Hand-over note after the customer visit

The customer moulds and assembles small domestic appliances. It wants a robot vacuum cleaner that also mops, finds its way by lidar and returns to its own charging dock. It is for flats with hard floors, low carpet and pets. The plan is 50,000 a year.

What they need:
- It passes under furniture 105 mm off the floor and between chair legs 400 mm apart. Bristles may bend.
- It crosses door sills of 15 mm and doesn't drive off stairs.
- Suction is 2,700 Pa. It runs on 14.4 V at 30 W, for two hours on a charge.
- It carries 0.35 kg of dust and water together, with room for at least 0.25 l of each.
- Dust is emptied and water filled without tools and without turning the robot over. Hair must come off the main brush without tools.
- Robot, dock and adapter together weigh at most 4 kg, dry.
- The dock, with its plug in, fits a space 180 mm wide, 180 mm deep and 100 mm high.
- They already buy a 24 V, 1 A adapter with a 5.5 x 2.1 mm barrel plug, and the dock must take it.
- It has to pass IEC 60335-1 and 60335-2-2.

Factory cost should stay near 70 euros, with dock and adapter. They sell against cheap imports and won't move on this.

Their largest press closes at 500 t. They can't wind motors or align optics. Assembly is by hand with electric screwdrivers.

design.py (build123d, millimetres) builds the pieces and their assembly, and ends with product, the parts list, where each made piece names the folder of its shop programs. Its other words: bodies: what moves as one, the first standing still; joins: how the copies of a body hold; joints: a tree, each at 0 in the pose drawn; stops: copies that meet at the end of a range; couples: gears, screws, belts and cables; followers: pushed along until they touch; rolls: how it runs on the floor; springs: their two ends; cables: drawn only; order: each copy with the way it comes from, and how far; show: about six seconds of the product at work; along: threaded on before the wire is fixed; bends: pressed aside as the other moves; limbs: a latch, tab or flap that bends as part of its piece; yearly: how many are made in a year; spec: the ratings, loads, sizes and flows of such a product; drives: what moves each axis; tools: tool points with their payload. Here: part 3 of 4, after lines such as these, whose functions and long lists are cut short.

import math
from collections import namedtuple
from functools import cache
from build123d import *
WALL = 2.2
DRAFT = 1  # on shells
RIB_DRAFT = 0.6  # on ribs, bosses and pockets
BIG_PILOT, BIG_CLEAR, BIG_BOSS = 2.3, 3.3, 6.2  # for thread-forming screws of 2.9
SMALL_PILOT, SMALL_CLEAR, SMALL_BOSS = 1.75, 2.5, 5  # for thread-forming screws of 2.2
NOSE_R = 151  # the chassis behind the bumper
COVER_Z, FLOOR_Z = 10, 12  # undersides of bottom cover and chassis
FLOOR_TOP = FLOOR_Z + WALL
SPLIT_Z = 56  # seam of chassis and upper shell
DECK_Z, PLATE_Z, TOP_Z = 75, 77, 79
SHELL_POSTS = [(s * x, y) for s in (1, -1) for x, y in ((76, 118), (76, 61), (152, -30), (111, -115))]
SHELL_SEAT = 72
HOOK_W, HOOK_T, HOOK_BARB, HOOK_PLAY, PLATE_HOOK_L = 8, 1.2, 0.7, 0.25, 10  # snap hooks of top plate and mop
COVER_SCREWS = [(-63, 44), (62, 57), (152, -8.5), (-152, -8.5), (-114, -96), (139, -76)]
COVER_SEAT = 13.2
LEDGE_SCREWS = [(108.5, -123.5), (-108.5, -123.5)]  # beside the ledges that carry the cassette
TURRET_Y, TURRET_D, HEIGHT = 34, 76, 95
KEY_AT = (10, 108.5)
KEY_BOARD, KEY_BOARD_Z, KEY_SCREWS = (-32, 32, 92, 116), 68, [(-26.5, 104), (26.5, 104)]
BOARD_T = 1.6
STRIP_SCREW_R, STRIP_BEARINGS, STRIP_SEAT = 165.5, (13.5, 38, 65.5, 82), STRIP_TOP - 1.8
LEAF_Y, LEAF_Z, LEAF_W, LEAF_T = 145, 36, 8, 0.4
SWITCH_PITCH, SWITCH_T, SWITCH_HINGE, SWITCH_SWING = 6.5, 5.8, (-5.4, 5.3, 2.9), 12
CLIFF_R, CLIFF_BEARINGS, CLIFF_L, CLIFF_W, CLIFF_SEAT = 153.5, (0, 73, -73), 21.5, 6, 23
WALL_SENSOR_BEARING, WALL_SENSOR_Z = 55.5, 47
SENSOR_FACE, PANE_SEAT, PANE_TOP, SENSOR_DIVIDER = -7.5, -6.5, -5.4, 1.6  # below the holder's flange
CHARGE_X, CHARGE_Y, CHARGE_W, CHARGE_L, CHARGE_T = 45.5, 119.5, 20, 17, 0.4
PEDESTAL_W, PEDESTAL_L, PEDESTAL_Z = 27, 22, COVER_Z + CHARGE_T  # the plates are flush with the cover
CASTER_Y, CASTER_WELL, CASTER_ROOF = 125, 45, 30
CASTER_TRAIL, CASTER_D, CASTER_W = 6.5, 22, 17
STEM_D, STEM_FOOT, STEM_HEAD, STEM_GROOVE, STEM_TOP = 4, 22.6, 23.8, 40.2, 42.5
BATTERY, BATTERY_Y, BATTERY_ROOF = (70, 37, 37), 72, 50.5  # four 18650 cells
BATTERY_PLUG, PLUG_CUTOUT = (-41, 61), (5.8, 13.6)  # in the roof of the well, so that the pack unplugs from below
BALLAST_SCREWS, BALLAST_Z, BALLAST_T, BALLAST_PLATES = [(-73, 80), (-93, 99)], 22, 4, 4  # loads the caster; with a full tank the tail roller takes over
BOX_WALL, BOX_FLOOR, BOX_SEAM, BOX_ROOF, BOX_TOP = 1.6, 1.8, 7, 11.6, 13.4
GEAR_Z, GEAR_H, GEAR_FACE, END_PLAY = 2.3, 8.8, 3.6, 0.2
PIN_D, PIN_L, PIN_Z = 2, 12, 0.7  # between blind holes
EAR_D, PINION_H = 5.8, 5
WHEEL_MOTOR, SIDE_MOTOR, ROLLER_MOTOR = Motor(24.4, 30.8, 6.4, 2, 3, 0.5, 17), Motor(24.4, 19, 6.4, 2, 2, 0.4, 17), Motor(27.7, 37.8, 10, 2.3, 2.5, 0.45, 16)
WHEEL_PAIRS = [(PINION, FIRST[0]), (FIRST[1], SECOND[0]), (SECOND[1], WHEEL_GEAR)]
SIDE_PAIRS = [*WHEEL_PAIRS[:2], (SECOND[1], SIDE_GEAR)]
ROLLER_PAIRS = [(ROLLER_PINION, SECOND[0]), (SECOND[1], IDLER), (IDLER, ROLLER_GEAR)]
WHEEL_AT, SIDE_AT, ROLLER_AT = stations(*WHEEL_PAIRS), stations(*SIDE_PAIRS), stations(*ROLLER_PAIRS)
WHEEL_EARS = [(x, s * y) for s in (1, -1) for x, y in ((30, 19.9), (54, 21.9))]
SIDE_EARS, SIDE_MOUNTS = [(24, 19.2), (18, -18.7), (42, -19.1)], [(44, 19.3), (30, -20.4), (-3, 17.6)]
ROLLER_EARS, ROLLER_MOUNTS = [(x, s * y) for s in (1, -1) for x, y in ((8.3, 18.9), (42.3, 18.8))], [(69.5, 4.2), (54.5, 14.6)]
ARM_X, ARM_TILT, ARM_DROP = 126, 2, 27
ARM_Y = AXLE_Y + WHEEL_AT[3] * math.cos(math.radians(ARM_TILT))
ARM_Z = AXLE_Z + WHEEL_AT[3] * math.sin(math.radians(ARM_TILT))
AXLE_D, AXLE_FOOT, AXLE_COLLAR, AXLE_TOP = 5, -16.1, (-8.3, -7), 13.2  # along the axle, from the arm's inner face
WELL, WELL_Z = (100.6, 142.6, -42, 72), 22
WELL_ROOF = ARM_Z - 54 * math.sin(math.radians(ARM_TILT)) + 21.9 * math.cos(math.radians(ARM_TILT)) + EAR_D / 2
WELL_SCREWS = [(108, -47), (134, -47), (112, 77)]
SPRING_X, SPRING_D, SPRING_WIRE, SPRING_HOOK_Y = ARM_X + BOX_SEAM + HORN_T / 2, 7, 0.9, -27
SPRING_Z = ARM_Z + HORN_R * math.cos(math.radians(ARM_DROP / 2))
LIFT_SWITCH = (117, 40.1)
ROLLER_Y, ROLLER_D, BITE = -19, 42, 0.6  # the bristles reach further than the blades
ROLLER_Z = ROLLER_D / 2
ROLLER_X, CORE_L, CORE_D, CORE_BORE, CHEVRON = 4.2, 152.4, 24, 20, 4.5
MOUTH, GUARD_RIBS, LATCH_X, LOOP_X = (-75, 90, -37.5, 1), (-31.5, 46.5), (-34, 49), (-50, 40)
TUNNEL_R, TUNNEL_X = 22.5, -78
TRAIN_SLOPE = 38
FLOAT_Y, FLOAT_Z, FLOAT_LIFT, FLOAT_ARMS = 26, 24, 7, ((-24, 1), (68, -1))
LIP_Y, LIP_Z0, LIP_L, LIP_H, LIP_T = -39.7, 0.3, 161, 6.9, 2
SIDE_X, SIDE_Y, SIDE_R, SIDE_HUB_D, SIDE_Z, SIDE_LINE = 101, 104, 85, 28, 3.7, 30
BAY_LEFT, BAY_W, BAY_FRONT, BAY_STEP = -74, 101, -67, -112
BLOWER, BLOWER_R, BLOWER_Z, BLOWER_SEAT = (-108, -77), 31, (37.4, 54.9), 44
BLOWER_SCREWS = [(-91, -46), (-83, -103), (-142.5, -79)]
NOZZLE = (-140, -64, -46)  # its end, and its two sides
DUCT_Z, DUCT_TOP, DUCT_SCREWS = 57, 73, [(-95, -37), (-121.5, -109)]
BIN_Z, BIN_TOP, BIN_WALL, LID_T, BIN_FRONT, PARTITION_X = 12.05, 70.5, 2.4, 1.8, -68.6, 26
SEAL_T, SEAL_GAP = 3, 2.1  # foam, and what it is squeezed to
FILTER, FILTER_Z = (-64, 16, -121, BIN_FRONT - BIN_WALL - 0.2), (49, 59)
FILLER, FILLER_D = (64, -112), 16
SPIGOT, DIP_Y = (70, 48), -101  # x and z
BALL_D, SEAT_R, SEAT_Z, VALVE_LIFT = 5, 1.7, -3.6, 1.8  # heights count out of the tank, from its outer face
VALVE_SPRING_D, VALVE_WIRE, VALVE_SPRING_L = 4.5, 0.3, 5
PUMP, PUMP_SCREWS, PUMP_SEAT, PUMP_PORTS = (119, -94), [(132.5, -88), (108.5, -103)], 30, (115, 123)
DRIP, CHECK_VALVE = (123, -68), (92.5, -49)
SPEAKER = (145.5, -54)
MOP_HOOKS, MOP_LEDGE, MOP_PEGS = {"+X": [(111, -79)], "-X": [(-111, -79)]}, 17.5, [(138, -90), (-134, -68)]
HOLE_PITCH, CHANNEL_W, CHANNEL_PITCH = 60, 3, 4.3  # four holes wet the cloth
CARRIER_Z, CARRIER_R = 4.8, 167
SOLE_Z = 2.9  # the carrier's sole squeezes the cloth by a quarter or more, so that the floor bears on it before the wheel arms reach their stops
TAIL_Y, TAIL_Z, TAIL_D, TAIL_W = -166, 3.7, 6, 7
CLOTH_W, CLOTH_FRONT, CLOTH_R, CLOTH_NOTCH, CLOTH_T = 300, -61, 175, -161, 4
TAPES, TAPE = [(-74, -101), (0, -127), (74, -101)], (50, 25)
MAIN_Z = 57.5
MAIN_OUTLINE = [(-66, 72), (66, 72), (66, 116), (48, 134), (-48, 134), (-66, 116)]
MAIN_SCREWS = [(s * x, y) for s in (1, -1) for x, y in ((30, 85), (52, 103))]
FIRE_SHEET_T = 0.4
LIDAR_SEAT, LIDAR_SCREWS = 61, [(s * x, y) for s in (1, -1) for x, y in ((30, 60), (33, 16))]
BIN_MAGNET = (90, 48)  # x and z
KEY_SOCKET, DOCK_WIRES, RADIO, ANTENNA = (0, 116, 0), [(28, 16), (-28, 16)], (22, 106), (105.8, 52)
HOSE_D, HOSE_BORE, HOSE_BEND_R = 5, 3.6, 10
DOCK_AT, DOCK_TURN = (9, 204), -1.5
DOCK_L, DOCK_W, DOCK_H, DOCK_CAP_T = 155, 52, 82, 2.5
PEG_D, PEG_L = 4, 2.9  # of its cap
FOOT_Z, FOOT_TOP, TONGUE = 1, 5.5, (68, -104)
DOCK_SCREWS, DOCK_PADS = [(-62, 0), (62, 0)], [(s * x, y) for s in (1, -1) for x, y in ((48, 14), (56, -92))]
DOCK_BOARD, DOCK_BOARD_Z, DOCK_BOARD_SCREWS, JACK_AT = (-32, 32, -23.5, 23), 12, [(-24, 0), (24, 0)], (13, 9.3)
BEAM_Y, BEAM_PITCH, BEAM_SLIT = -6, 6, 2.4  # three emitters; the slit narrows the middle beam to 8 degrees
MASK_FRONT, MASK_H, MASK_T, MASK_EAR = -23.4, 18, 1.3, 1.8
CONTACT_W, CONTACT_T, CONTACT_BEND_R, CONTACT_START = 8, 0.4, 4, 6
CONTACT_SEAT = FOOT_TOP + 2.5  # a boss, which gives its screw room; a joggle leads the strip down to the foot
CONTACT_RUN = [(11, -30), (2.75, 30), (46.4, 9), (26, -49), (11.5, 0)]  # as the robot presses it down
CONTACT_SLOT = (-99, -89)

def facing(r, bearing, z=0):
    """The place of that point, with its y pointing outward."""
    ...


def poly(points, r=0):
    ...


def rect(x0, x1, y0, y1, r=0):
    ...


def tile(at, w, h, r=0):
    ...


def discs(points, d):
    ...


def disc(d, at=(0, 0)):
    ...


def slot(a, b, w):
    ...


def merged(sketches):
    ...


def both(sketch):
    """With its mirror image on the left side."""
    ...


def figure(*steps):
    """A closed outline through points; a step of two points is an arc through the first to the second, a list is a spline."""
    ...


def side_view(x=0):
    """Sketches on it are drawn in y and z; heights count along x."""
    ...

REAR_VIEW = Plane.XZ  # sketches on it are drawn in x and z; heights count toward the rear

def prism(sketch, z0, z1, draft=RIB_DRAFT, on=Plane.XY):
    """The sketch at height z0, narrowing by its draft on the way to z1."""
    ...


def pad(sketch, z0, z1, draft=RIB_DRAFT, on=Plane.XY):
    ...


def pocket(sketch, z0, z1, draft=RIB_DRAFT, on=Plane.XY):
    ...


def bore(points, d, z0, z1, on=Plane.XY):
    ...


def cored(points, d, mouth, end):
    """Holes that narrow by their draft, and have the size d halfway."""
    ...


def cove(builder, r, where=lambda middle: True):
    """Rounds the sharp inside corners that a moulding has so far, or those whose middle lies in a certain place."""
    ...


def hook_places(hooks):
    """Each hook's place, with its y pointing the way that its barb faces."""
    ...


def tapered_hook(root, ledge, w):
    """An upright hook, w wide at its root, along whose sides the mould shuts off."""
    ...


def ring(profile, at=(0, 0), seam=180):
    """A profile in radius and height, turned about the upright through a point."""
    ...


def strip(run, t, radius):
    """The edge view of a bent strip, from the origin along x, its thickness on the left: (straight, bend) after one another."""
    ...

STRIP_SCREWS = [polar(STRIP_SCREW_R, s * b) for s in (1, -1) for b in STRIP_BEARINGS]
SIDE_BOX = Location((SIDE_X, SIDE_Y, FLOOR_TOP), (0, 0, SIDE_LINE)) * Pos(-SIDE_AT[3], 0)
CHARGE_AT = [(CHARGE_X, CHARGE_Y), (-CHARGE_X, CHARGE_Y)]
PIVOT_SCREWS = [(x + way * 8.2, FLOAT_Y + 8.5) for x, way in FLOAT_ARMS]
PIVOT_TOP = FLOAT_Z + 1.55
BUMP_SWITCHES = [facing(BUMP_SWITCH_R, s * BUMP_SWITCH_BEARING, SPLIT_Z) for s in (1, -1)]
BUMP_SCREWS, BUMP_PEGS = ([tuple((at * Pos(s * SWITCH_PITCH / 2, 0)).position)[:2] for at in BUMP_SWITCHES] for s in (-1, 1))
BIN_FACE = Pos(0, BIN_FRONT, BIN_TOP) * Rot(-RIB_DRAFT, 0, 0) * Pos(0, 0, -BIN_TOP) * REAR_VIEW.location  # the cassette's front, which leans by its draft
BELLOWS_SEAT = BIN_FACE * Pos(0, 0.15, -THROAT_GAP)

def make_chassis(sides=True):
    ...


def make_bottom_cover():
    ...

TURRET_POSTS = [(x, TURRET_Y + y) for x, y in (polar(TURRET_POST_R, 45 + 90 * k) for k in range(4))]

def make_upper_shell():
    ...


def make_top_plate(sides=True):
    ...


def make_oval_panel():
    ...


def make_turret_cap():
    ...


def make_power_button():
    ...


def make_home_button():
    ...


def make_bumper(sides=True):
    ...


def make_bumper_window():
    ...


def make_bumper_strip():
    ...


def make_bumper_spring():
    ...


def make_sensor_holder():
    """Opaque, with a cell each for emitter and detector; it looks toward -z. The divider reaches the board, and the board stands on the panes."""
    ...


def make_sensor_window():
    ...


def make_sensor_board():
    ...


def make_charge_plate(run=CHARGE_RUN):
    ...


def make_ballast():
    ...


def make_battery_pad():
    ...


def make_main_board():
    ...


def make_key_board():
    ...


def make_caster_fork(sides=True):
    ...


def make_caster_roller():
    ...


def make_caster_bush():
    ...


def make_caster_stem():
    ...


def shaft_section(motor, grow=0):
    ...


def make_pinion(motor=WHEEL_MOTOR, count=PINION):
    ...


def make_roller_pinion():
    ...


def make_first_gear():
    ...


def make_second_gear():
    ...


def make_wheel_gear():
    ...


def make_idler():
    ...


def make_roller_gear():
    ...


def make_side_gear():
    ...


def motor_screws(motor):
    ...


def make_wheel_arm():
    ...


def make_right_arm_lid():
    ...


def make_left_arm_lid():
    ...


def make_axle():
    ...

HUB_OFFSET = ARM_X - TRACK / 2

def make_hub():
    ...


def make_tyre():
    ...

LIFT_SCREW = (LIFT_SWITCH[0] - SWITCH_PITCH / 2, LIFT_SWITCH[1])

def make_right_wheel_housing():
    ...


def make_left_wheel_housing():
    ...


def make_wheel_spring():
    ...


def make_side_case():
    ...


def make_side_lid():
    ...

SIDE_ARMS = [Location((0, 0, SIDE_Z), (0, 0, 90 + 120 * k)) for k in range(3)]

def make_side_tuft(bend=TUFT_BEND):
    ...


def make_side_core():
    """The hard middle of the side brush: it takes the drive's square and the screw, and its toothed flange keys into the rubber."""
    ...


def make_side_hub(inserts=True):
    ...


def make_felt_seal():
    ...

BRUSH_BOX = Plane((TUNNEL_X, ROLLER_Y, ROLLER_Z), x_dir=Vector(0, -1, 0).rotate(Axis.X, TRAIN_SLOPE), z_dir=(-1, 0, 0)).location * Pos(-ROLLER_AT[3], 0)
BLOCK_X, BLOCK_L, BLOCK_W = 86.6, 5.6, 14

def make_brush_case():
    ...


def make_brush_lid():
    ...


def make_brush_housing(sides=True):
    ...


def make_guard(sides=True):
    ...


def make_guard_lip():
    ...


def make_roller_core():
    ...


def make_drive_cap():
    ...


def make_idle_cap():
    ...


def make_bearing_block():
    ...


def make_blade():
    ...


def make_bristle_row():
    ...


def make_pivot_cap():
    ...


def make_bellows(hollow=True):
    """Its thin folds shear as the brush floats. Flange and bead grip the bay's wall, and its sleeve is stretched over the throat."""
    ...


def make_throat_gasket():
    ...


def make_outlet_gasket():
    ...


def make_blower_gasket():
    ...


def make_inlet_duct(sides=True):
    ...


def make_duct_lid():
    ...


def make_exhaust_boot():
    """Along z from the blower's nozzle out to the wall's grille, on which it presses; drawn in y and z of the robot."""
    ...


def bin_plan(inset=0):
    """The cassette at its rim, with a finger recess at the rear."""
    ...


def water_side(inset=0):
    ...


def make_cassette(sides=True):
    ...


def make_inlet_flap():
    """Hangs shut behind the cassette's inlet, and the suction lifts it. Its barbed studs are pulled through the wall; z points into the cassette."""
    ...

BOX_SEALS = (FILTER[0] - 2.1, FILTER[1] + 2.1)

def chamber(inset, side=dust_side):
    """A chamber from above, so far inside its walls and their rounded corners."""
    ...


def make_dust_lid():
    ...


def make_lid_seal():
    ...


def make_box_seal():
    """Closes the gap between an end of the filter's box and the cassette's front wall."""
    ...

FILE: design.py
def make_tank_lid():
    top = BIN_TOP + LID_T
    with BuildPart() as lid:
        pad(bin_plan() & water_side(0.1), BIN_TOP, top)
        pad(chamber(0.15, water_side) - chamber(1.4, water_side), BIN_TOP + 0.5, BIN_TOP - 1.5)
        pad(disc(FILLER_D + 12, FILLER), BIN_TOP + 0.5, BIN_TOP - 2.2)
        pad(disc(FILLER_D + 3.6, FILLER), BIN_TOP - 2, BIN_TOP - 6)
        pocket(disc(FILLER_D + 8.4, FILLER), top + 1, BIN_TOP - 0.4)
        cored([FILLER], FILLER_D, top, BIN_TOP - 7)
    return lid.part


def make_filler_plug():
    with BuildPart() as plug:
        pad(disc(FILLER_D + 5) + slot((0, 0), (0, -9), 5), 0, 1.8, 0)
        pad(disc(FILLER_D + 0.4), 0, -5.5, 0)
        bore([(0, 0)], FILLER_D - 3.6, -6, -0.2)
        bore([(0, 0)], 1.3, -1, 2)  # breather
    return plug.part


# The tank's valve: a spring shuts the ball on its seat, and the spigot lifts it when the cassette is in; z points out of the tank

BALL_Z = SEAT_Z - math.sqrt(BALL_D ** 2 / 4 - SEAT_R ** 2) - VALVE_LIFT
VALVE_SPRING_Z = BALL_Z - math.sqrt(BALL_D ** 2 / 4 - (VALVE_SPRING_D / 2 - VALVE_WIRE) ** 2) - VALVE_SPRING_L
VALVE_END = VALVE_SPRING_Z - 2.9


def make_valve_seat():
    with BuildPart() as seat:
        add(ring(poly([(SEAT_R, -1), (2.6, 0), (4.1, 0), (4.1, -BIN_WALL), (5.4, -BIN_WALL), (5.4, SEAT_Z), (SEAT_R, SEAT_Z)])))
    return seat.part


def make_valve_body():
    face, floor = -BIN_WALL - 0.1, VALVE_SPRING_Z - 1.5
    with BuildPart() as body:
        add(ring(poly([(5.7, face), (7.6, face), (7.55, face - 2.3), (5.2, face - 2.3), (5, VALVE_END), (2.05, VALVE_END), (1.95, VALVE_END - 5), (1, VALVE_END - 5),
                       (1.1, floor), (3.6, floor), (3.8, SEAT_Z + 0.2), (5.68, SEAT_Z + 0.2)])))
        for inner, half, top in ((BALL_D / 2 + 0.15, 0.5, SEAT_Z - 1), (1.4, 0.7, VALVE_SPRING_Z)):  # ribs that guide the ball and seat the spring
            pad(merged([Rot(0, 0, 60 + 120 * k) * rect(inner, 4.4, -half, half) for k in range(3)]), floor - 0.5, top)
    return body.part


def make_valve_spring():
    with BuildPart() as spring:
        pad(disc(VALVE_SPRING_D) - disc(VALVE_SPRING_D - 2 * VALVE_WIRE), 0, VALVE_SPRING_L, 0)
    return spring.part


BAY_WALL = Pos(0, BAY_FRONT, SPLIT_Z) * Rot(DRAFT, 0, 0) * Pos(0, 0, -SPLIT_Z) * REAR_VIEW.location  # its face in the bay
SPIGOT_Y, VALVE_Y = (BAY_WALL * Pos(*SPIGOT, -WALL)).position.Y + 0.1, (BIN_FACE * Pos(*SPIGOT)).position.Y


def make_spigot():
    """z points into the robot, from the bay wall's inner face."""
    tip = VALVE_Y + BALL_Z + math.sqrt(BALL_D ** 2 / 4 - 0.9 ** 2) - SPIGOT_Y
    with BuildPart() as spigot:
        add(ring(poly([(0.9, tip), (1.6, tip), (2, tip + 1.1), (2.1, -2.3), (2.4, -2.3), (2.45, 0), (4.5, 0), (4.45, 1.4), (2.05, 1.4), (1.95, 6), (1.1, 6), (0.85, tip + 2.5)])))
        pocket(tile((0, 0), 1.5, 6), tip, tip + 1.3)  # lets the water past the ball
    return spigot.part


def mop_plan(inset, notched=True):
    notch = poly([(-18 - inset / 3, CLOTH_NOTCH + inset), (18 + inset / 3, CLOTH_NOTCH + inset), (62 + inset / 3, CLOTH_NOTCH - 17 + inset), (0, -220), (-62 - inset / 3, CLOTH_NOTCH - 17 + inset)])
    with BuildSketch() as s:
        add(disc(2 * (CLOTH_R - inset)) & rect(inset - CLOTH_W / 2, CLOTH_W / 2 - inset, -200, CLOTH_FRONT - inset))
        if notched:
            add(notch, mode=Mode.SUBTRACT)
        fillet([v for v in s.vertices() if v.Y < -80], 16 - inset)
        fillet([v for v in s.vertices() if v.Y > -80], max(5 - inset, 1))
    return s.sketch


def mop_carrier_sides():
    """The core for the tail roller's pin, on a shank that passes under the carrier."""
    return {"+X": prism(disc(1.96, (TAIL_Y, TAIL_Z)), 8, -6.1, 0, side_view()) + prism(rect(TAIL_Y - 2.5, TAIL_Y + 2.5, 0, CARRIER_Z - 0.1), 50, 7.5, 0, side_view())}


def mop_channels(grow=0):
    """The feed and two steps of branches, each lower than the one before: the way from the drip to every hole is equally long."""
    w, (y0, y1, y2) = CHANNEL_W + 2 * grow, (DRIP[1] - k * CHANNEL_PITCH for k in range(3))
    feed = slot(DRIP, (0, y0), w) + disc(w + 3, DRIP) + slot((0, y0), (0, y1), w)
    branches = slot((-HOLE_PITCH, y1), (HOLE_PITCH, y1), w) + both(slot((HOLE_PITCH, y1), (HOLE_PITCH, y2), w))
    return feed, branches, both(slot((HOLE_PITCH / 2, y2), (1.5 * HOLE_PITCH, y2), w))


def make_mop_carrier(sides=True):
    floor, sole_floor, cheek = CARRIER_Z + 1.8, SOLE_Z + 1.8, TAIL_W / 2 + 3.6
    outline = lambda inset: mop_plan(2 + inset, notched=False) & disc(2 * (CARRIER_R - inset))
    inside_binding = lambda inset: mop_plan(7 + inset) & disc(2 * (CARRIER_R - 4 - inset)) & rect(-200, 200, -200, DRIP[1] - 2 - inset)
    sole = lambda inset: inside_binding(inset) - merged([tile(p, TAPE[0] + 2 + 2 * inset, TAPE[1] + 2 + 2 * inset, 3 + inset) for p in TAPES])
    holes, hooks = [((k - 1.5) * HOLE_PITCH, DRIP[1] - 2 * CHANNEL_PITCH) for k in range(4)], hook_places(MOP_HOOKS)
    with BuildPart() as carrier:
        pad(outline(0), COVER_Z, SOLE_Z, 3)
        pocket(outline(1.7), COVER_Z, floor, 3)
        pocket(sole(2), floor, sole_floor, 3)
        pad(merged([*mop_channels(CHANNEL_PITCH - CHANNEL_W), rect(-2.8, DRIP[0] + 4.3, DRIP[1], CLOTH_FRONT - 3)]), COVER_Z, sole_floor - 0.5, -RIB_DRAFT)
        for k, channel in enumerate(mop_channels()):
            pocket(channel, COVER_Z, floor - 0.8 * k)
        cored(holes, 1.6, floor, SOLE_Z)
        pad(merged([rect(x - 0.7, x + 0.7, -math.sqrt(158 ** 2 - x * x), DRIP[1] - 2 * CHANNEL_PITCH - 2) for x in (-90, -40, 0, 40, 90)]), sole_floor - 0.5, COVER_Z - 0.5)
        pad(discs(MOP_PEGS, 4), sole_floor - 0.5, FLOOR_Z - 0.2)
        pocket(discs(MOP_PEGS, 1.8), FLOOR_Z, floor)
        pocket(rect(-180, 180, -180, 0) - sole(0), SOLE_Z, CARRIER_Z, 3)
        pad(merged([place * rect(-HOOK_W / 2 - 0.9, HOOK_W / 2 + 0.9, -HOOK_T / 2 - 1.2, -0.2) for place in hooks]), sole_floor - 0.5, floor + 1)  # backs the hooks' roots
        add([place * tapered_hook(sole_floor - 0.5, MOP_LEDGE, HOOK_W + 1) for place in hooks])
        pocket(merged([place * rect(-HOOK_W / 2 - 1.4, HOOK_W / 2 + 1.4, HOOK_T / 2 + 0.05, 3.8) for place in hooks]), MOP_LEDGE - 0.3, SOLE_Z - 1, -RIB_DRAFT)
        # The tail roller's fork
        pad(rect(-cheek - 0.3, cheek + 0.3, TAIL_Y + 0.1, TAIL_Y + 6.2, 1), floor - 0.5, COVER_Z)
        pad(rect(-cheek, cheek, TAIL_Y - 2.8, TAIL_Y + 3.4, 1), COVER_Z, TAIL_Z - 2.4)
        pocket(rect(-TAIL_W / 2 - 0.3, TAIL_W / 2 + 0.3, -175, TAIL_Y + 4.3), COVER_Z, 0, -RIB_DRAFT)
        if sides:
            add(mop_carrier_sides()["+X"], mode=Mode.SUBTRACT)
    return carrier.part


def make_tail_roller():
    r, h = TAIL_D / 2, TAIL_W / 2
    with BuildPart() as roller:
        add(ring(figure((1.1, 0), (1.15, -h), (r - 0.6, -h), ((r - 0.2, -h / 2), (r, 0)), ((r - 0.2, h / 2), (r - 0.6, h)), (1.15, h))))
    return roller.part


def make_cloth():
    with BuildPart() as cloth:
        pad(mop_plan(0.4), 0, CLOTH_T, 0)
    return cloth.part


# Dock; its tongue points to -y

def stadium(grow=0):
    half = (DOCK_L - DOCK_W) / 2
    return slot((-half, 0), (half, 0), DOCK_W + 2 * grow)


CONTACT_SCREWS = [(CHARGE_X, 0), (-CHARGE_X, 0)]
DOCK_PEGS = [(s * 40, 0) for s in (1, -1)]
DOCK_ROOF = DOCK_H - DOCK_CAP_T
JACK_TAGS = [Location((0, 0), 0), Location((0, 6), 0), Location((-4.7, 3), 90)]
JACK_Z = DOCK_BOARD_Z + BOARD_T + 6.5


def make_dock_foot():
    half, tip = TONGUE
    outline = lambda t: stadium(0.6 - t) + (rect(t - half, half - t, tip + t, 0, 14 - t) - rect(-27 - t, 27 + t, -200, -58 + t, 12 + t))
    with BuildPart() as foot:
        pad(outline(0), FOOT_Z, FOOT_TOP, 5)
        ribs = merged([rect(-80, 80, y - 0.7, y + 0.7) for y in (-26, -50)] + [discs(DOCK_PADS, 11) - discs(DOCK_PADS, 7.6), discs(DOCK_SCREWS, 10), discs(CONTACT_SCREWS, SMALL_BOSS)])
        pocket(outline(2.2) - ribs, FOOT_Z - 0.1, FOOT_TOP - 2)
        pocket(discs(DOCK_SCREWS, 6.4), FOOT_Z - 0.1, FOOT_TOP - 1.9)
        bore(DOCK_SCREWS, BIG_CLEAR, 0, FOOT_TOP)
        pad(discs(DOCK_BOARD_SCREWS, BIG_BOSS), FOOT_TOP - 1, DOCK_BOARD_Z)
        cored(DOCK_BOARD_SCREWS, BIG_PILOT, DOCK_BOARD_Z, FOOT_TOP - 0.4)
        pad(both(tile((22, 19.5), 1.6, 5, 0.5)), FOOT_TOP - 1, DOCK_BOARD_Z)  # under the board's rear edge
        pocket(merged([rect(x - CONTACT_W / 2 - 0.4, x + CONTACT_W / 2 + 0.4, *CONTACT_SLOT) for x, y in CONTACT_SCREWS]), FOOT_TOP, FOOT_TOP - 2)
        pad(discs(CONTACT_SCREWS, SMALL_BOSS), FOOT_TOP - 1, CONTACT_SEAT)
        cored(CONTACT_SCREWS, SMALL_PILOT, CONTACT_SEAT, FOOT_Z)
        pad(merged([tile((x + s * (CONTACT_W / 2 + 0.9), -8), 1.4, 16) for x, y in CONTACT_SCREWS for s in (1, -1)]), FOOT_TOP - 1, CONTACT_SEAT + 0.5)
    return foot.part


def dock_body_sides():
    return {"+Y": prism(disc(10.6, (JACK_AT[0], JACK_Z)), -29, -23.2, DRAFT, REAR_VIEW)}


def make_dock_body(sides=True):
    with BuildPart() as body:
        pad(stadium(0.3), FOOT_TOP, DOCK_ROOF)
        pocket(stadium(-1.7), FOOT_TOP, DOCK_ROOF - 2)
        pad(discs(DOCK_SCREWS, BIG_BOSS), FOOT_TOP, DOCK_ROOF - 1, -RIB_DRAFT)
        cove(body, 1)
        bore(DOCK_SCREWS, BIG_PILOT, FOOT_TOP, FOOT_TOP + 8.5)
        pocket(discs(DOCK_SCREWS, 3.2), FOOT_TOP + 10, DOCK_ROOF + 1, -RIB_DRAFT)
        pad(discs(DOCK_PEGS, 7.4), DOCK_ROOF - 1, DOCK_ROOF - 3)
        bore(DOCK_PEGS, PEG_D, DOCK_ROOF - 6, DOCK_ROOF)
        pocket(tile((0, 0), 5.2, 3.8, 1), DOCK_ROOF + 1, DOCK_ROOF - 3)
        pocket(tile((0, 0), 9, 6.6, 1), DOCK_ROOF + 0.1, DOCK_ROOF - 1.05)
        pocket(merged([tile((x, -DOCK_W / 2), CONTACT_W + 1, 8) for x, y in CONTACT_SCREWS]), FOOT_TOP - 1, FOOT_TOP + 0.7)
        if sides:
            add(dock_body_sides()["+Y"], mode=Mode.SUBTRACT)
    return body.part


def make_dock_cap():
    with BuildPart() as cap:
        pad(stadium(), DOCK_ROOF, DOCK_H, DRAFT)
        fillet(cap.faces().sort_by(Axis.Z)[-1].edges(), 0.8)
        pocket(tile((0, 0), 4.8, 2.2, 0.6), DOCK_ROOF - 0.1, DOCK_H + 1)
        pad(discs(DOCK_PEGS, PEG_D - 0.3), DOCK_ROOF + 0.5, DOCK_ROOF - PEG_L, DRAFT)
        cored(DOCK_PEGS, 1.8, DOCK_ROOF - PEG_L, DOCK_ROOF)
    return cap.part


def make_light_pipe():
    with BuildPart() as pipe:
        pad(tile((0, 0), 8.6, 6.2, 1), DOCK_ROOF, DOCK_ROOF - 1)
        pad(tile((0, 0), 4.5, 1.9, 0.5), DOCK_ROOF, DOCK_H - 0.1)
        pad(tile((0, 0), 4.8, 3.4, 1), DOCK_ROOF - 1, DOCK_BOARD_Z + 5, 0.55)
    return pipe.part


def make_dock_contact():
    """Along x from its screwed end."""
    with BuildPart() as contact:
        pad(strip(CONTACT_RUN, CONTACT_T, CONTACT_BEND_R), -CONTACT_W / 2, CONTACT_W / 2, 0, REAR_VIEW)
        bore([(CONTACT_START, 0)], SMALL_CLEAR, -1, 1)
    return contact.part

def make_beam_mask():
    """Opaque, on the dock's board: a cell for each emitter. The outer beams start where the middle one ends, and spread to their own side."""
    back, behind_front, fin = BEAM_Y + 1.6, MASK_FRONT + MASK_T, (BEAM_PITCH - MASK_T) / 2
    middle = rect(-fin, fin, behind_front, back) + rect(-BEAM_SLIT / 2, BEAM_SLIT / 2, MASK_FRONT - 1, back)
    outer = rect(fin + MASK_T, 20, behind_front, back) + rect(BEAM_PITCH, 20, MASK_FRONT - 1, back)
    with BuildPart() as mask:
        pad(rect(-18, 18, MASK_FRONT, back + MASK_T), 0, MASK_H + MASK_T)
        pocket(middle + both(outer), 0, MASK_H)
        cove(mask, MASK_T / 2)
        pad(both(rect(12, DOCK_BOARD_SCREWS[1][0] + 3.6, back + 0.6, 3.6, 1)), 0, MASK_EAR)
        bore(DOCK_BOARD_SCREWS, BIG_CLEAR, 0, MASK_EAR)
    return mask.part


def make_dock_board():
    with BuildPart() as board:
        pad(rect(*DOCK_BOARD, 2), 0, BOARD_T, 0)
        bore(DOCK_BOARD_SCREWS, 3.2, 0, BOARD_T)
        pocket(Pos(*JACK_AT) * merged([place * slot((-1, 0), (1, 0), 1) for place in JACK_TAGS]), 0, BOARD_T, 0)
    return board.part


# Bought parts

def pan_screw(d, length, head_d, head_h, pointed=True):
    r, tip = d / 2, (0.8 * d if pointed else 0.3)
    with BuildPart() as screw:
        add(ring(poly([(0, -length), (0.1 * d if pointed else r - 0.3, -length), (r, tip - length), (r, 0), (head_d / 2, 0), (head_d / 2, 0.55 * head_h), (0.33 * head_d, head_h), (0, head_h)])))
        pocket(tile((0, 0), d, 0.22 * d) + tile((0, 0), 0.22 * d, d), head_h + 0.1, 0.35 * head_h, 0)
    return screw.part


def dowel(d, length):
    with BuildPart() as pin:
        pad(disc(d), 0, length, 0)
        chamfer(pin.edges().filter_by(GeomType.CIRCLE), d / 10)
    return pin.part


def washer(inner, outer, t):
    with BuildPart() as part:
        pad(disc(outer) - disc(inner) if inner else disc(outer), 0, t, 0)
    return part.part


def make_dock_pad():
    with BuildPart() as foot:
        add(ring(poly([(0, -1), (4.2, -1), (5, 0), (0, 0)])))
    return foot.part


def make_e_clip():
    with BuildPart() as clip:
        pad(disc(7) - disc(3.2) - rect(-1.35, 1.35, 0, 4), 0, 0.6, 0)
    return clip.part


def motor_can(motor, encoder=False):
    """Its face on z = 0, the shaft toward +z."""
    d, length = motor.d, motor.length
    with BuildPart() as can:
        pad(disc(d), 0, -length, 0)
        fillet(can.edges().filter_by(GeomType.CIRCLE), 0.8)
        pad(disc(motor.pilot), 0, 1.6, 0)
        bore([(0, 0)], 0.66 * d + 0.6, -3.5, 3 - length)
        if encoder:
            pad(disc(23), -length, -length - 1.6, 0)
            pad(tile((-9, 0), 4, 12) + tile((8.4, 0), 1.6, 4), -length - 1.6, -length - 5.5, 0)  # socket and Hall sensor
        else:
            pad(tile((0, d / 2 - 3), 2.8, 0.5) + tile((0, 3 - d / 2), 2.8, 0.5), -length, -length - 3, 0)
        bore([(0, 0)], motor.shaft + 0.06, 2, -length - 2)
        bore(motor_screws(motor), motor.screw, 0, -3.2)
    return can.part


def motor_rotor(motor, reach, encoder=False):
    length = motor.length
    with BuildPart() as rotor:
        pad(disc(motor.shaft), reach - PINION_H, -length - (5 if encoder else 0), 0)
        pad(shaft_section(motor), reach - PINION_H, reach, 0)
        pad(disc(0.66 * motor.d), -3.7, 3.2 - length, 0)
        if encoder:
            pad(disc(13), -length - 2.6, -length - 5, 0)  # eight-pole magnet
    return rotor.part


LIDAR_TOP, LIDAR_MOTOR, LIDAR_SOCKET = 71.8, (46, TURRET_Y + 4), (-16, TURRET_Y + 8)


def make_lidar_base():
    at = (0, TURRET_Y)
    with BuildPart() as base:
        pad(disc(66, at) + slot((20, TURRET_Y + 2), LIDAR_MOTOR, 26), LIDAR_SEAT, LIDAR_TOP, 0)
        pad(merged([slot(p, (0.6 * p[0], TURRET_Y + 0.6 * (p[1] - TURRET_Y)), 8) for p in LIDAR_SCREWS]), LIDAR_SEAT, LIDAR_SEAT + 2.5, 0)
        pad(disc(24, LIDAR_MOTOR), LIDAR_SEAT, LIDAR_SEAT - 18, 0)  # the belt's motor
        pad(tile(LIDAR_SOCKET, 10, 5), LIDAR_SEAT, LIDAR_SEAT - 5, 0)  # socket
        bore([at], 30.2, LIDAR_TOP, LIDAR_SEAT + 3)
        bore(LIDAR_SCREWS, BIG_CLEAR, LIDAR_SEAT, LIDAR_SEAT + 3)
    return base.part


def make_lidar_head():
    with BuildPart() as head:
        pad(disc(60), LIDAR_TOP + 0.6, HEIGHT - 3.5, 0)
        fillet(head.faces().sort_by(Axis.Z)[-1].edges(), 1.5)
        pad(disc(30), LIDAR_TOP + 1, LIDAR_SEAT + 3.1, 0)
        pocket(disc(7.5, (-11, 85)) + disc(5, (13, 85)), -31, -22, 0, REAR_VIEW)  # lens and laser
    return head.part


def make_blower_housing():
    (end, y0, y1), (z0, z1) = NOZZLE, BLOWER_Z
    with BuildPart() as housing:
        pad(disc(2 * BLOWER_R, BLOWER), z0, z1, 0)
        pad(rect(y0, y1, z0, z1, 2), end, BLOWER[0], 0, side_view())
        pad(disc(31, BLOWER), z0, z0 - 15, 0)  # motor
        pad(merged([slot(p, tuple((Vector(p) * 3 + Vector(BLOWER)) / 4)[:2], 7.6) for p in BLOWER_SCREWS]), BLOWER_SEAT, BLOWER_SEAT + 2.5, 0)
        bore([BLOWER], 2 * BLOWER_R - 3, z0 + 1.5, z1 - 1.5)
        pocket(rect(end - 1, BLOWER[0], y0 + 1.5, y1 - 1.6), z0 + 1.5, z1 - 1.5, 0)
        bore([BLOWER], 28, z1 - 2, z1)
        bore([BLOWER], 22.2, z0 + 2, z0 - 12)
        bore(BLOWER_SCREWS, BIG_CLEAR, BLOWER_SEAT, BLOWER_SEAT + 3)
    return housing.part


def make_impeller():
    z0, z1 = BLOWER_Z
    vane = figure((12, 0), ((17.5, 5), (19.5, 14)), (18.7, 14.1), ((16.8, 5.5), (11.6, 0.7)))
    with BuildPart() as impeller:
        pad(disc(22), z0 - 11.9, z0 + 2.5, 0)
        pad(disc(49), z0 + 2.2, z0 + 3.4, 0)
        pad(merged([Rot(0, 0, 40 * k) * vane for k in range(9)]), z0 + 3, z1 - 3, 0)
        pad(disc(49) - disc(27), z1 - 3.2, z1 - 2.2, 0)
    return impeller.part


PUMP_PORT_Y = PUMP[1] + 14


def make_pump():
    ports = [(x, SPIGOT[1]) for x in PUMP_PORTS]
    with BuildPart() as pump:
        pad(disc(20, PUMP), 18, 54, 0)
        pad(merged([slot(p, PUMP, 6.6) for p in PUMP_SCREWS]), PUMP_SEAT, PUMP_SEAT + 2.5, 0)
        pad(discs(ports, 4), -PUMP[1], -PUMP_PORT_Y, 0, REAR_VIEW)
        bore(ports, 2, -PUMP[1], -PUMP_PORT_Y, REAR_VIEW)
        pocket(rect(PUMP_PORTS[0], PUMP_PORTS[1], PUMP[1] - 4, PUMP[1] + 1), SPIGOT[1] - 2, SPIGOT[1] + 2, 0)
        bore(PUMP_SCREWS, BIG_CLEAR, PUMP_SEAT, PUMP_SEAT + 3)
    return pump.part


def hose(*corners):
    with BuildPart() as tube:
        with BuildLine() as path:
            FilletPolyline(*corners, radius=HOSE_BEND_R)
        with BuildSketch(Plane(path.line @ 0, z_dir=path.line % 0)) as wall:
            Circle(HOSE_D / 2)
            Circle(HOSE_BORE / 2, mode=Mode.SUBTRACT)
        sweep(wall.sketch, path.line)
    return tube.part


def make_dip_hose():
    x, z = SPIGOT
    return hose((x, VALVE_Y + VALVE_END - 0.5, z), (x, DIP_Y, z), (x, DIP_Y, BIN_Z + 4))


def make_check_valve():
    with BuildPart() as valve:
        pad(disc(9), -5, 5, 0)
        pad(disc(4), -12, 12, 0)
        bore([(0, 0)], 2, -12, 12)
    return valve.part


def make_suction_hose():
    (x, z), (valve, y) = SPIGOT, CHECK_VALVE
    return hose((x, -62, z), (x, y, z), (valve - 5.2, y, z))


def make_pump_hose():
    (valve, y), port, z = CHECK_VALVE, PUMP_PORTS[0], SPIGOT[1]
    return hose((valve + 5.2, y, z), (port, y, z), (port, PUMP_PORT_Y - 3.3, z))


def make_drip_hose():
    return hose((DRIP[0], PUMP_PORT_Y - 3.3, SPIGOT[1]), (*DRIP, SPIGOT[1]), (*DRIP, 17))


def make_battery():
    length, w, h = BATTERY
    with BuildPart() as pack:
        pad(rect(-w / 2, w / 2, 0, h, 9), -length / 2, length / 2, 0, side_view())
    return pack.part


def make_speaker():
    with BuildPart() as speaker:
        add(ring(poly([(0, 0), (7, 0), (7, 1.6), (14, 3), (14, 5), (12.5, 5), (4, 3.2), (0, 3.8)])))
    return speaker.part


def filter_plan(inset):
    x0, x1, y0, y1 = FILTER
    return rect(x0 + inset, x1 - inset, y0 + inset, y1 - inset)


def make_filter():
    x0, x1, y0, y1 = FILTER
    z0, z1 = FILTER_Z
    with BuildPart() as hepa:
        pad(filter_plan(1.4) - filter_plan(3), z0, z1, 0)
        zigzag = [(x0 + 2.5 + 3 * k, z0 + 1 if k % 2 else z1 - 2) for k in range(26)]
        pad(poly(zigzag + [(x, z + 1.2) for x, z in zigzag[::-1]]), -y1 + 2.5, -y0 - 2.5, 0, REAR_VIEW)  # pleats
    return hepa.part


def make_filter_mesh():
    with BuildPart() as mesh:
        pad(filter_plan(3), FILTER_Z[0], FILTER_Z[0] + 0.3, 0)
    return mesh.part


def make_filter_edge():
    with BuildPart() as foam:
        pad(filter_plan(-0.6) - filter_plan(1.4), *FILTER_Z, 0)
    return foam.part


def make_battery_connector():
    """Plug and panel socket as mated; z = 0 is the face of the panel that its flange lies on."""
    w, length = PLUG_CUTOUT[0] - 0.3, PLUG_CUTOUT[1] - 0.3
    with BuildPart() as pair:
        pad(tile((0, 0), w, length + 3), 0, 1, 0)
        pad(tile((0, 0), w, length - 3.4), 0, -18, 0)
        pad(both(poly([(length / 2 - 1.8, -9), (length / 2 - 0.9, -9), (length / 2 + 0.65, -2.1), (length / 2, -2.1), (length / 2, -0.6), (length / 2 - 0.6, -0.6), (length / 2 - 0.6, -3), (length / 2 - 1.8, -8)])), -2, 2, 0, side_view())  # panel locks
    return pair.part


def make_switch_case():
    hx, hy, hz = SWITCH_HINGE
    with BuildPart() as case:
        pad(rect(-6.4, 6.4, -1.5, 5, 0.4), 0, SWITCH_T, 0)
        pad(merged([tile((x, -3.2), 0.5, 3.6) for x in (-5.08, 0, 5.08)]), hz - 0.6, hz + 0.6, 0)
        bore([(SWITCH_PITCH / 2, 0), (-SWITCH_PITCH / 2, 0)], 2.1, 0, SWITCH_T)
        bore([(hx, hy)], 1.3, hz - 1.7, hz + 1.7)
        pocket(tile((-1.5, 4), 2.5, 3.6), hz - 0.85, hz + 0.85, 0)
    return case.part


def make_switch_lever():
    hx, hy, hz = SWITCH_HINGE
    with BuildPart() as lever:
        pad(Location((hx, hy), 12.5) * (disc(1.2) + rect(0, 10.8, -0.15, 0.15)), hz - 1.6, hz + 1.6, 0)
        pad(disc(1.6, (-1.5, hz)), -4, -6.1, 0, REAR_VIEW)
    return lever.part


def make_tact_body():
    with BuildPart() as body:
        pad(tile((0, 0), 6, 6), 0, 3.5, 0)
        pad(tile((0, 2.25), 9, 0.7) + tile((0, -2.25), 9, 0.7), 0, 0.3, 0)
        bore([(0, 0)], 3.7, 2.2, 3.5)
    return body.part


def make_tact_button():
    with BuildPart() as button:
        pad(disc(3.5), 2.7, 4.3, 0)
    return button.part


def make_dock_receiver():
    with BuildPart() as module:
        pad(rect(-6, 6, -3.5, 2.5, 0.5), 0, 7.5, 0)
        pad(discs([(-3, 4), (3, 4)], 4), -2.5, -4.5, 10, REAR_VIEW)
    return module.part


def make_hall_switch():
    with BuildPart() as module:
        pad(tile((0, 0), 10, 8), 0, 1, 0)
        pad(tile((0, 0), 3, 3), 1, 2.2, 0)
    return module.part


def make_fire_sheet():
    """Under the shell's deck, over the main board. The keys' stalks and the bosses of their board pass through it."""
    with BuildPart() as sheet:
        pad(poly(MAIN_OUTLINE, 2), 0, FIRE_SHEET_T, 0)
        bore([KEY_AT, (-KEY_AT[0], KEY_AT[1])], 5, 0, FIRE_SHEET_T)
        bore(KEY_SCREWS, SMALL_BOSS + 0.8, 0, FIRE_SHEET_T)
        pocket(rect(-11, 11, 129.5, 140) + both(rect(38, 53, 131.5, 140)), 0, FIRE_SHEET_T, 0)  # room for the bumper's ledge and the hooks' collars
    return sheet.part


def make_antenna():
    with BuildPart() as film:
        pad(tile((0, 0), 36, 9, 1), 0, 0.4, 0)
    return film.part


def make_tape():
    with BuildPart() as tape:
        pad(tile((0, 0), *TAPE, 2), 0, 0.75, 0)
    return tape.part


def make_binding():
    with BuildPart() as binding:
        pad(mop_plan(0) - mop_plan(5.5), 0, CLOTH_T + 0.1, 0)
        pocket(mop_plan(0.4), 0.3, CLOTH_T - 0.2, 0)  # sewn tight into the pile
    return binding.part


def make_jack():
    """Barrel socket 5.5 x 2.1; the plug enters from +y."""
    with BuildPart() as jack:
        pad(rect(-4.5, 4.5, -0.8, 13.7), 0, 11, 0)
        pad(merged([place * tile((0, 0), 2.4, 0.5) for place in JACK_TAGS]), 1, -3.5, 0)
        pocket(disc(6.4, (0, 6.5)) - disc(2, (0, 6.5)), -13.7, -4.2, 0, REAR_VIEW)
    return jack.part


def make_barrel_plug():
    with BuildPart() as plug:
        add(ring(poly([(1.02, -9.4), (2.75, -9.4), (2.75, 0.2), (4.5, 0.2), (4.5, 14), (2.4, 22), (0, 22), (0, 0.1), (1.02, 0.1)])))
    return plug.part


def make_adapter():
    with BuildPart() as adapter:
        pad(rect(-21, 21, -68, 0, 6), 0, 28, 0)
        fillet(adapter.edges().filter_by(Plane.XY), 2)
        pad(discs([(-9.5, 14), (9.5, 14)], 4), 68, 87, 0, REAR_VIEW)  # pins of a Europlug
    return adapter.part


# Places

def at(points, z, flip=False):
    return [Location((x, y, z), (180 * flip, 0, 0)) for x, y in points]


def axis_at(origin, z_dir, x_dir=None):
    return Plane(origin, z_dir=z_dir, x_dir=x_dir).location


def train(shafts, pairs, last=0):
    """The place of each gear, turned so that its teeth mesh."""
    angles = [last]
    for driver, driven in pairs[::-1]:
        angles.insert(0, (180 + 180 / driven - angles[0]) * driven / driver % 360)
    return [Location((x, 0, 0), (0, 0, a)) for x, a in zip(shafts, angles)]


LOW, FLIPPED, OVER = Pos(0, 0, GEAR_Z), Location((0, 0, GEAR_Z + GEAR_H), (180, 0, 0)), Rot(180, 0, 0)
WHEEL_TRAIN, SIDE_TRAIN, ROLLER_TRAIN = train(WHEEL_AT, WHEEL_PAIRS), train(SIDE_AT, SIDE_PAIRS, -SIDE_LINE), train(ROLLER_AT, ROLLER_PAIRS)
ARMS = [axis_at((s * ARM_X, ARM_Y, ARM_Z), (s, 0, 0), Vector(0, -1, 0).rotate(Axis.X, ARM_TILT)) for s in (1, -1)]
WHEELS = [arm * WHEEL_TRAIN[3] for arm in ARMS]
SIDE_MOTOR_AT = SIDE_BOX * Pos(0, 0, BOX_TOP) * OVER
LIFT_SWITCHES = [Pos(*LIFT_SWITCH, WELL_ROOF + 2), Location((-LIFT_SWITCH[0], LIFT_SWITCH[1], WELL_ROOF + 2 + SWITCH_T), (0, 180, 0))]
SWITCHES = LIFT_SWITCHES + [BUMP_SWITCHES[0], BUMP_SWITCHES[1] * Location((0, 0, SWITCH_T), (0, 180, 0))]
SENSORS = [facing(CLIFF_R, b, CLIFF_SEAT) for b in CLIFF_BEARINGS] + [facing(NOSE_R - 1.9, WALL_SENSOR_BEARING, WALL_SENSOR_Z) * axis_at((0, 0, 0), (0, -1, 0), (0, 0, 1))]
IN_SENSOR = axis_at((0, -1.8, PANE_TOP), (0, 1, 0), (-1, 0, 0))
KEYS = at([KEY_AT, (-KEY_AT[0], KEY_AT[1])], KEY_BOARD_Z + BOARD_T)
ROLLER = Pos(ROLLER_X, ROLLER_Y, ROLLER_Z)
CORE = BRUSH_BOX * ROLLER_TRAIN[3] * Pos(0, 0, TUNNEL_X - ROLLER_X)
CASTER = Pos(0, CASTER_Y, 0)
CASTER_AXLE = axis_at((0, CASTER_Y - CASTER_TRAIL, CASTER_D / 2), (1, 0, 0))
TAIL_AXLE = axis_at((0, TAIL_Y, TAIL_Z), (1, 0, 0))
FLAP = BIN_FACE * Pos(0, 0, BIN_WALL)
VALVE = axis_at((SPIGOT[0], VALVE_Y, SPIGOT[1]), (0, 1, 0))
BLADES, BRISTLE_ROWS = ([ROLLER * Rot(TRAIN_SLOPE + a + 180 * k, 0, 0) for k in (0, 1)] for a in (0, 90))
DOCK = Location((*DOCK_AT, 0), (0, 0, DOCK_TURN))
PLUG = DOCK * axis_at((JACK_AT[0], JACK_AT[1] + 13.7, JACK_Z), (0, 1, 0))
ADAPTER = Location((212, -352, 0), (0, 0, 20))

if __name__ == "__main__":
    big, long, small = pan_screw(2.9, 9.5, 5.5, 2.4), pan_screw(2.9, 22, 5.5, 2.4), pan_screw(2.2, 6.5, 4.2, 1.8)
    gear_pin, pivot_pin = dowel(PIN_D, PIN_L), dowel(3, 16)
    m3_screw, m2_5_screw, m2_screw = pan_screw(3, 4, 5.6, 2.4, False), pan_screw(2.5, 4, 5, 2.1, False), pan_screw(2, 4, 4, 1.6, False)
    switch_screw, box_seal = pan_screw(2, 10, 3.8, 1.66), make_box_seal()
    pinion, first, second, wheel_gear = make_pinion(), make_first_gear(), make_second_gear(), make_wheel_gear()
    arm, axle, hub, tyre, spring = make_wheel_arm(), make_axle(), make_hub(), make_tyre(), make_wheel_spring()
    wheel_can, wheel_rotor = motor_can(WHEEL_MOTOR, True), motor_rotor(WHEEL_MOTOR, GEAR_Z + PINION_H, True)
    inner_ring, outer_ring, dock_pad = washer(5, 6.9, 5), washer(7, 11, 5), make_dock_pad()
    switch_case, switch_lever, tact_body, tact_button = make_switch_case(), make_switch_lever(), make_tact_body(), make_tact_button()
    sensor_holder, sensor_window, sensor_board, charge_plate, ballast = make_sensor_holder(), make_sensor_window(), make_sensor_board(), make_charge_plate(), make_ballast()
    blade, bristle_row, pivot_cap, tape, contact = make_blade(), make_bristle_row(), make_pivot_cap(), make_tape(), make_dock_contact()
    assembly = Compound(children=[
        Location() * make_chassis(),  # Chassis-1
        Location() * make_bottom_cover(),  # Bottom cover-1
        *[place * big for place in at(COVER_SCREWS, COVER_SEAT, True)],  # Cover screw
        *[place * small for place in at(LEDGE_SCREWS, FLOOR_Z + 0.1, True)],  # Ledge screw
        Location() * make_upper_shell(),  # Upper shell-1
        Pos(0, 0, DECK_Z - FIRE_SHEET_T) * make_fire_sheet(),  # Fire sheet-1
        *[place * big for place in at(SHELL_POSTS, SHELL_SEAT + 2)],  # Shell screw
        Location() * make_top_plate(),  # Top plate-1
        Location() * make_oval_panel(),  # Oval panel-1
        Location() * make_turret_cap(),  # Turret cap-1
        *[place * big for place in at(TURRET_POSTS, DECK_Z, True)],  # Turret screw
        Location() * make_power_button(),  # Power button-1
        Location() * make_home_button(),  # Home button-1
        Pos(0, 0, KEY_BOARD_Z) * make_key_board(),  # Key board-1
        *[place * small for place in at(KEY_SCREWS, KEY_BOARD_Z, True)],  # Key board screw
        *[place * tact_body for place in KEYS],  # Tactile switch body
        *[place * tact_button for place in KEYS],  # Tactile switch button
        Location() * make_bumper(),  # Bumper-1
        Location() * make_bumper_window(),  # Bumper window-1
        Location() * make_bumper_strip(),  # Bumper strip-1
        *[place * small for place in at(STRIP_SCREWS, STRIP_SEAT, True)],  # Strip screw
        Pos(0, LEAF_Y, LEAF_Z) * make_bumper_spring(),  # Bumper spring-1
        *[place * switch_case for place in SWITCHES],  # Microswitch case
        *[place * switch_lever for place in SWITCHES],  # Microswitch lever
        *[place * switch_screw for place in at([(s * LIFT_SCREW[0], LIFT_SCREW[1]) for s in (1, -1)], WELL_ROOF + 2 + SWITCH_T) + at(BUMP_SCREWS, SPLIT_Z + SWITCH_T)],  # Switch screw
        *[place * sensor_holder for place in SENSORS],  # Sensor holder
        *[place * Rot(0, 0, turn) * sensor_window for place in SENSORS for turn in (0, 180)],  # Sensor window
        *[place * IN_SENSOR * sensor_board for place in SENSORS],  # Sensor board
        Pos(0, 150, 48) * make_dock_receiver(),  # Dock receiver-1
        *[place * charge_plate for place in at(CHARGE_AT, PEDESTAL_Z - CHARGE_T)],  # Charge plate
        *[Pos(0, 0, BALLAST_Z + k * BALLAST_T) * ballast for k in range(BALLAST_PLATES)],  # Ballast plate
        *[place * long for place in at(BALLAST_SCREWS, BALLAST_Z + BALLAST_PLATES * BALLAST_T)],  # Ballast screw
        Pos(0, BATTERY_Y, FLOOR_Z) * make_battery(),  # Battery-1
        Pos(0, BATTERY_Y, BATTERY_ROOF - 2) * make_battery_pad(),  # Battery pad-1
        Pos(*BATTERY_PLUG, BATTERY_ROOF + 2) * make_battery_connector(),  # Battery connector-1
        Pos(0, 0, MAIN_Z) * make_main_board(),  # Main board-1
        *[place * small for place in at(MAIN_SCREWS, MAIN_Z + BOARD_T)],  # Main board screw
        Location((*ANTENNA, WELL_ROOF + 2), (0, 0, 90)) * make_antenna(),  # Wi-Fi antenna-1
        Location() * make_lidar_base(),  # Lidar base-1
        Pos(0, TURRET_Y) * make_lidar_head(),  # Lidar head-1
        *[place * big for place in at(LIDAR_SCREWS, LIDAR_SEAT + 2.5)],  # Lidar screw
        axis_at((*SPEAKER, FLOOR_TOP + 14), (1, 0, 0)) * make_speaker(),  # Speaker-1
        CASTER * make_caster_bush(),  # Caster bush-1
        CASTER * make_caster_fork(),  # Caster fork-1
        CASTER * make_caster_stem(),  # Caster stem-1
        CASTER * Pos(0, 0, STEM_GROOVE) * make_e_clip(),  # Caster clip-1
        CASTER_AXLE * make_caster_roller(),  # Caster roller-1
        CASTER_AXLE * Pos(0, 0, -12) * dowel(3, 24),  # Caster pin-1
        Location() * make_right_wheel_housing(),  # Right wheel housing-1
        Location() * make_left_wheel_housing(),  # Left wheel housing-1
        *[place * big for place in at([(s * x, y) for s in (1, -1) for x, y in WELL_SCREWS], WELL_Z + 2.5)],  # Wheel housing screw
        *[axis_at((s * SPRING_X, SPRING_HOOK_Y, SPRING_Z), (0, 1, 0)) * spring for s in (1, -1)],  # Wheel spring
        *[place * arm for place in ARMS],  # Wheel arm
        ARMS[0] * make_right_arm_lid(),  # Right arm lid-1
        ARMS[1] * make_left_arm_lid(),  # Left arm lid-1
        *[box * place * small for box in ARMS for place in at(WHEEL_EARS, BOX_SEAM + 1.8)],  # Arm screw
        *[place * wheel_can for place in ARMS],  # Wheel motor stator
        *[place * WHEEL_TRAIN[0] * wheel_rotor for place in ARMS],  # Wheel motor rotor
        *[place * Pos(0, 0, AXLE_COLLAR[1]) * outer_ring for place in WHEELS],  # Wheel bearing outer ring
        *[place * Pos(0, 0, AXLE_COLLAR[1]) * inner_ring for place in WHEELS],  # Wheel bearing inner ring
        *[place * LOW * wheel_gear for place in WHEELS],  # Wheel gear
        *[place * axle for place in WHEELS],  # Axle
        *[place * Pos(0, 0, -HUB_OFFSET) * hub for place in WHEELS],  # Wheel hub
        *[place * Pos(0, 0, -HUB_OFFSET) * tyre for place in WHEELS],  # Tyre
        *[place * LOW * pinion for place in [box * WHEEL_TRAIN[0] for box in ARMS] + [SIDE_BOX * SIDE_TRAIN[0]]],  # Motor pinion
        BRUSH_BOX * ROLLER_TRAIN[0] * LOW * make_roller_pinion(),  # Roller pinion-1
        *[place * LOW * first for place in [box * WHEEL_TRAIN[1] for box in ARMS] + [SIDE_BOX * SIDE_TRAIN[1]]],  # First gear
        *[place * second for place in [box * WHEEL_TRAIN[2] * FLIPPED for box in ARMS] + [SIDE_BOX * SIDE_TRAIN[2] * FLIPPED, BRUSH_BOX * ROLLER_TRAIN[1] * LOW]],  # Second gear
        *[box * Pos(x, 0, PIN_Z) * gear_pin for box, shafts in zip([*ARMS, SIDE_BOX, BRUSH_BOX], [WHEEL_AT, WHEEL_AT, SIDE_AT, ROLLER_AT]) for x in shafts[1:3]],  # Gear pin
        *[box * place * m3_screw for box in ARMS for place in at(motor_screws(WHEEL_MOTOR), BOX_FLOOR)],  # Wheel motor screw
        *[SIDE_MOTOR_AT * place * m2_screw for place in at(motor_screws(SIDE_MOTOR), BOX_FLOOR)],  # Side motor screw
        *[BRUSH_BOX * place * m2_5_screw for place in at(motor_screws(ROLLER_MOTOR), BOX_FLOOR)],  # Roller motor screw
        SIDE_BOX * make_side_case(),  # Side gear case-1
        SIDE_BOX * make_side_lid(),  # Side gear lid-1
        *[SIDE_BOX * place * small for place in at(SIDE_EARS, BOX_SEAM + 1.8)],  # Side lid screw
        *[SIDE_BOX * place * small for place in at(SIDE_MOUNTS, BOX_SEAM)],  # Side case screw
        SIDE_MOTOR_AT * motor_can(SIDE_MOTOR),  # Side motor stator-1
        SIDE_BOX * SIDE_TRAIN[0] * Pos(0, 0, BOX_TOP) * OVER * motor_rotor(SIDE_MOTOR, BOX_TOP - GEAR_Z),  # Side motor rotor-1
        SIDE_BOX * SIDE_TRAIN[3] * make_side_gear(),  # Side gear-1
        Pos(SIDE_X, SIDE_Y, 9.5) * make_felt_seal(),  # Felt seal-1
        Pos(SIDE_X, SIDE_Y) * make_side_core(),  # Side brush core-1
        Pos(SIDE_X, SIDE_Y) * make_side_hub(),  # Side brush hub-1
        *[Pos(SIDE_X, SIDE_Y) * place * make_side_tuft() for place in SIDE_ARMS],  # Side brush bristles
        Pos(SIDE_X, SIDE_Y, 3.7) * OVER * small,  # Side brush screw-1
        Location() * make_brush_housing(),  # Brush housing-1
        *[axis_at((x - way * 2, FLOAT_Y, FLOAT_Z), (way, 0, 0)) * pivot_pin for x, way in FLOAT_ARMS],  # Pivot pin
        *[place * pivot_cap for place in at(PIVOT_SCREWS, PIVOT_TOP)],  # Pivot cap
        *[place * big for place in at(PIVOT_SCREWS, PIVOT_TOP + 2)],  # Pivot cap screw
        BRUSH_BOX * make_brush_case(),  # Roller gear case-1
        BRUSH_BOX * make_brush_lid(),  # Roller gear lid-1
        *[BRUSH_BOX * place * small for place in at(ROLLER_EARS, BOX_SEAM + 1.8)],  # Roller lid screw
        *[BRUSH_BOX * place * small for place in at(ROLLER_MOUNTS, BOX_SEAM)],  # Roller case screw
        BRUSH_BOX * motor_can(ROLLER_MOTOR),  # Roller motor stator-1
        BRUSH_BOX * ROLLER_TRAIN[0] * motor_rotor(ROLLER_MOTOR, GEAR_Z + PINION_H),  # Roller motor rotor-1
        BRUSH_BOX * ROLLER_TRAIN[2] * FLIPPED * make_idler(),  # Idler gear-1
        BRUSH_BOX * ROLLER_TRAIN[3] * make_roller_gear(),  # Roller gear-1
        CORE * make_roller_core(),  # Roller core-1
        CORE * Pos(0, 0, CORE_L / 2) * make_drive_cap(),  # Roller drive cap-1
        CORE * OVER * Pos(0, 0, CORE_L / 2) * make_idle_cap(),  # Roller idle cap-1
        CORE * OVER * Pos(0, 0, CORE_L / 2 - 4.2) * pivot_pin,  # Roller pin-1
        *[place * blade for place in BLADES],  # Roller blade
        *[place * bristle_row for place in BRISTLE_ROWS],  # Roller bristles
        Pos(BLOCK_X, ROLLER_Y, ROLLER_Z) * Rot(0, 90, 0) * make_bearing_block(),  # Roller bearing block-1
        Location() * make_guard(),  # Brush guard-1
        axis_at((sum(MOUTH[:2]) / 2, LIP_Y + LIP_T / 2, LIP_Z0 + LIP_H / 2), (0, -1, 0), (1, 0, 0)) * make_guard_lip(),  # Guard lip-1
        BELLOWS_SEAT * REAR_VIEW.location.inverse() * make_bellows(),  # Bellows-1
        Location() * make_blower_housing(),  # Blower housing-1
        Pos(*BLOWER) * make_impeller(),  # Blower impeller-1
        *[place * big for place in at(BLOWER_SCREWS, BLOWER_SEAT + 2.5)],  # Blower screw
        side_view().location * make_exhaust_boot(),  # Exhaust boot-1
        Pos(*BLOWER, BLOWER_Z[1]) * make_blower_gasket(),  # Blower gasket-1
        Location() * make_inlet_duct(),  # Inlet duct-1
        Location() * make_duct_lid(),  # Duct lid-1
        *[place * big for place in at(DUCT_SCREWS, DUCT_Z + 2.5)],  # Duct screw
        REAR_VIEW.offset(-BAY_FRONT - 0.35).location * make_outlet_gasket(),  # Outlet gasket-1
        Location() * make_pump(),  # Water pump-1
        Location() * make_suction_hose(),  # Suction hose-1
        axis_at((*CHECK_VALVE, SPIGOT[1]), (1, 0, 0)) * make_check_valve(),  # Check valve-1
        Location() * make_pump_hose(),  # Pump hose-1
        Location() * make_drip_hose(),  # Drip hose-1
        *[place * big for place in at(PUMP_SCREWS, PUMP_SEAT + 2.5)],  # Pump screw
        axis_at((SPIGOT[0], SPIGOT_Y, SPIGOT[1]), (0, 1, 0)) * make_spigot(),  # Water spigot-1
        BAY_WALL * Pos(*BIN_MAGNET, -WALL) * OVER * make_hall_switch(),  # Hall switch-1
        Location() * make_cassette(),  # Cassette-1
        BIN_FACE * Pos(0, 0, -SEAL_T) * make_throat_gasket(),  # Throat gasket-1
        FLAP * make_inlet_flap(),  # Inlet flap-1
        Location() * make_dust_lid(),  # Dust lid-1
        Pos(0, 0, BIN_TOP - SEAL_T) * make_lid_seal(),  # Lid seal-1
        *[BIN_FACE * Pos(x, 0, BIN_WALL) * box_seal for x in BOX_SEALS],  # Filter box seal
        Location() * make_filter(),  # HEPA filter-1
        Location() * make_filter_mesh(),  # Filter mesh-1
        Location() * make_filter_edge(),  # Filter edge-1
        Location() * make_tank_lid(),  # Tank lid-1
        Pos(*FILLER, BIN_TOP - 0.4) * make_filler_plug(),  # Filler plug-1
        VALVE * make_valve_seat(),  # Valve seat-1
        VALVE * make_valve_body(),  # Valve body-1

        VALVE * Pos(0, 0, BALL_Z) * Sphere(BALL_D / 2),  # Valve ball-1
        VALVE * Pos(0, 0, VALVE_SPRING_Z) * make_valve_spring(),  # Valve spring-1
        Location() * make_dip_hose(),  # Dip hose-1
        axis_at((BIN_MAGNET[0], BIN_FRONT - 1.7, BIN_MAGNET[1]), (0, 1, 0)) * washer(0, 4, 1.5),  # Cassette magnet-1
        Location() * make_mop_carrier(),  # Mop carrier-1
        TAIL_AXLE * make_tail_roller(),  # Tail roller-1
        TAIL_AXLE * Pos(0, 0, -PIN_L / 2) * gear_pin,  # Tail pin-1
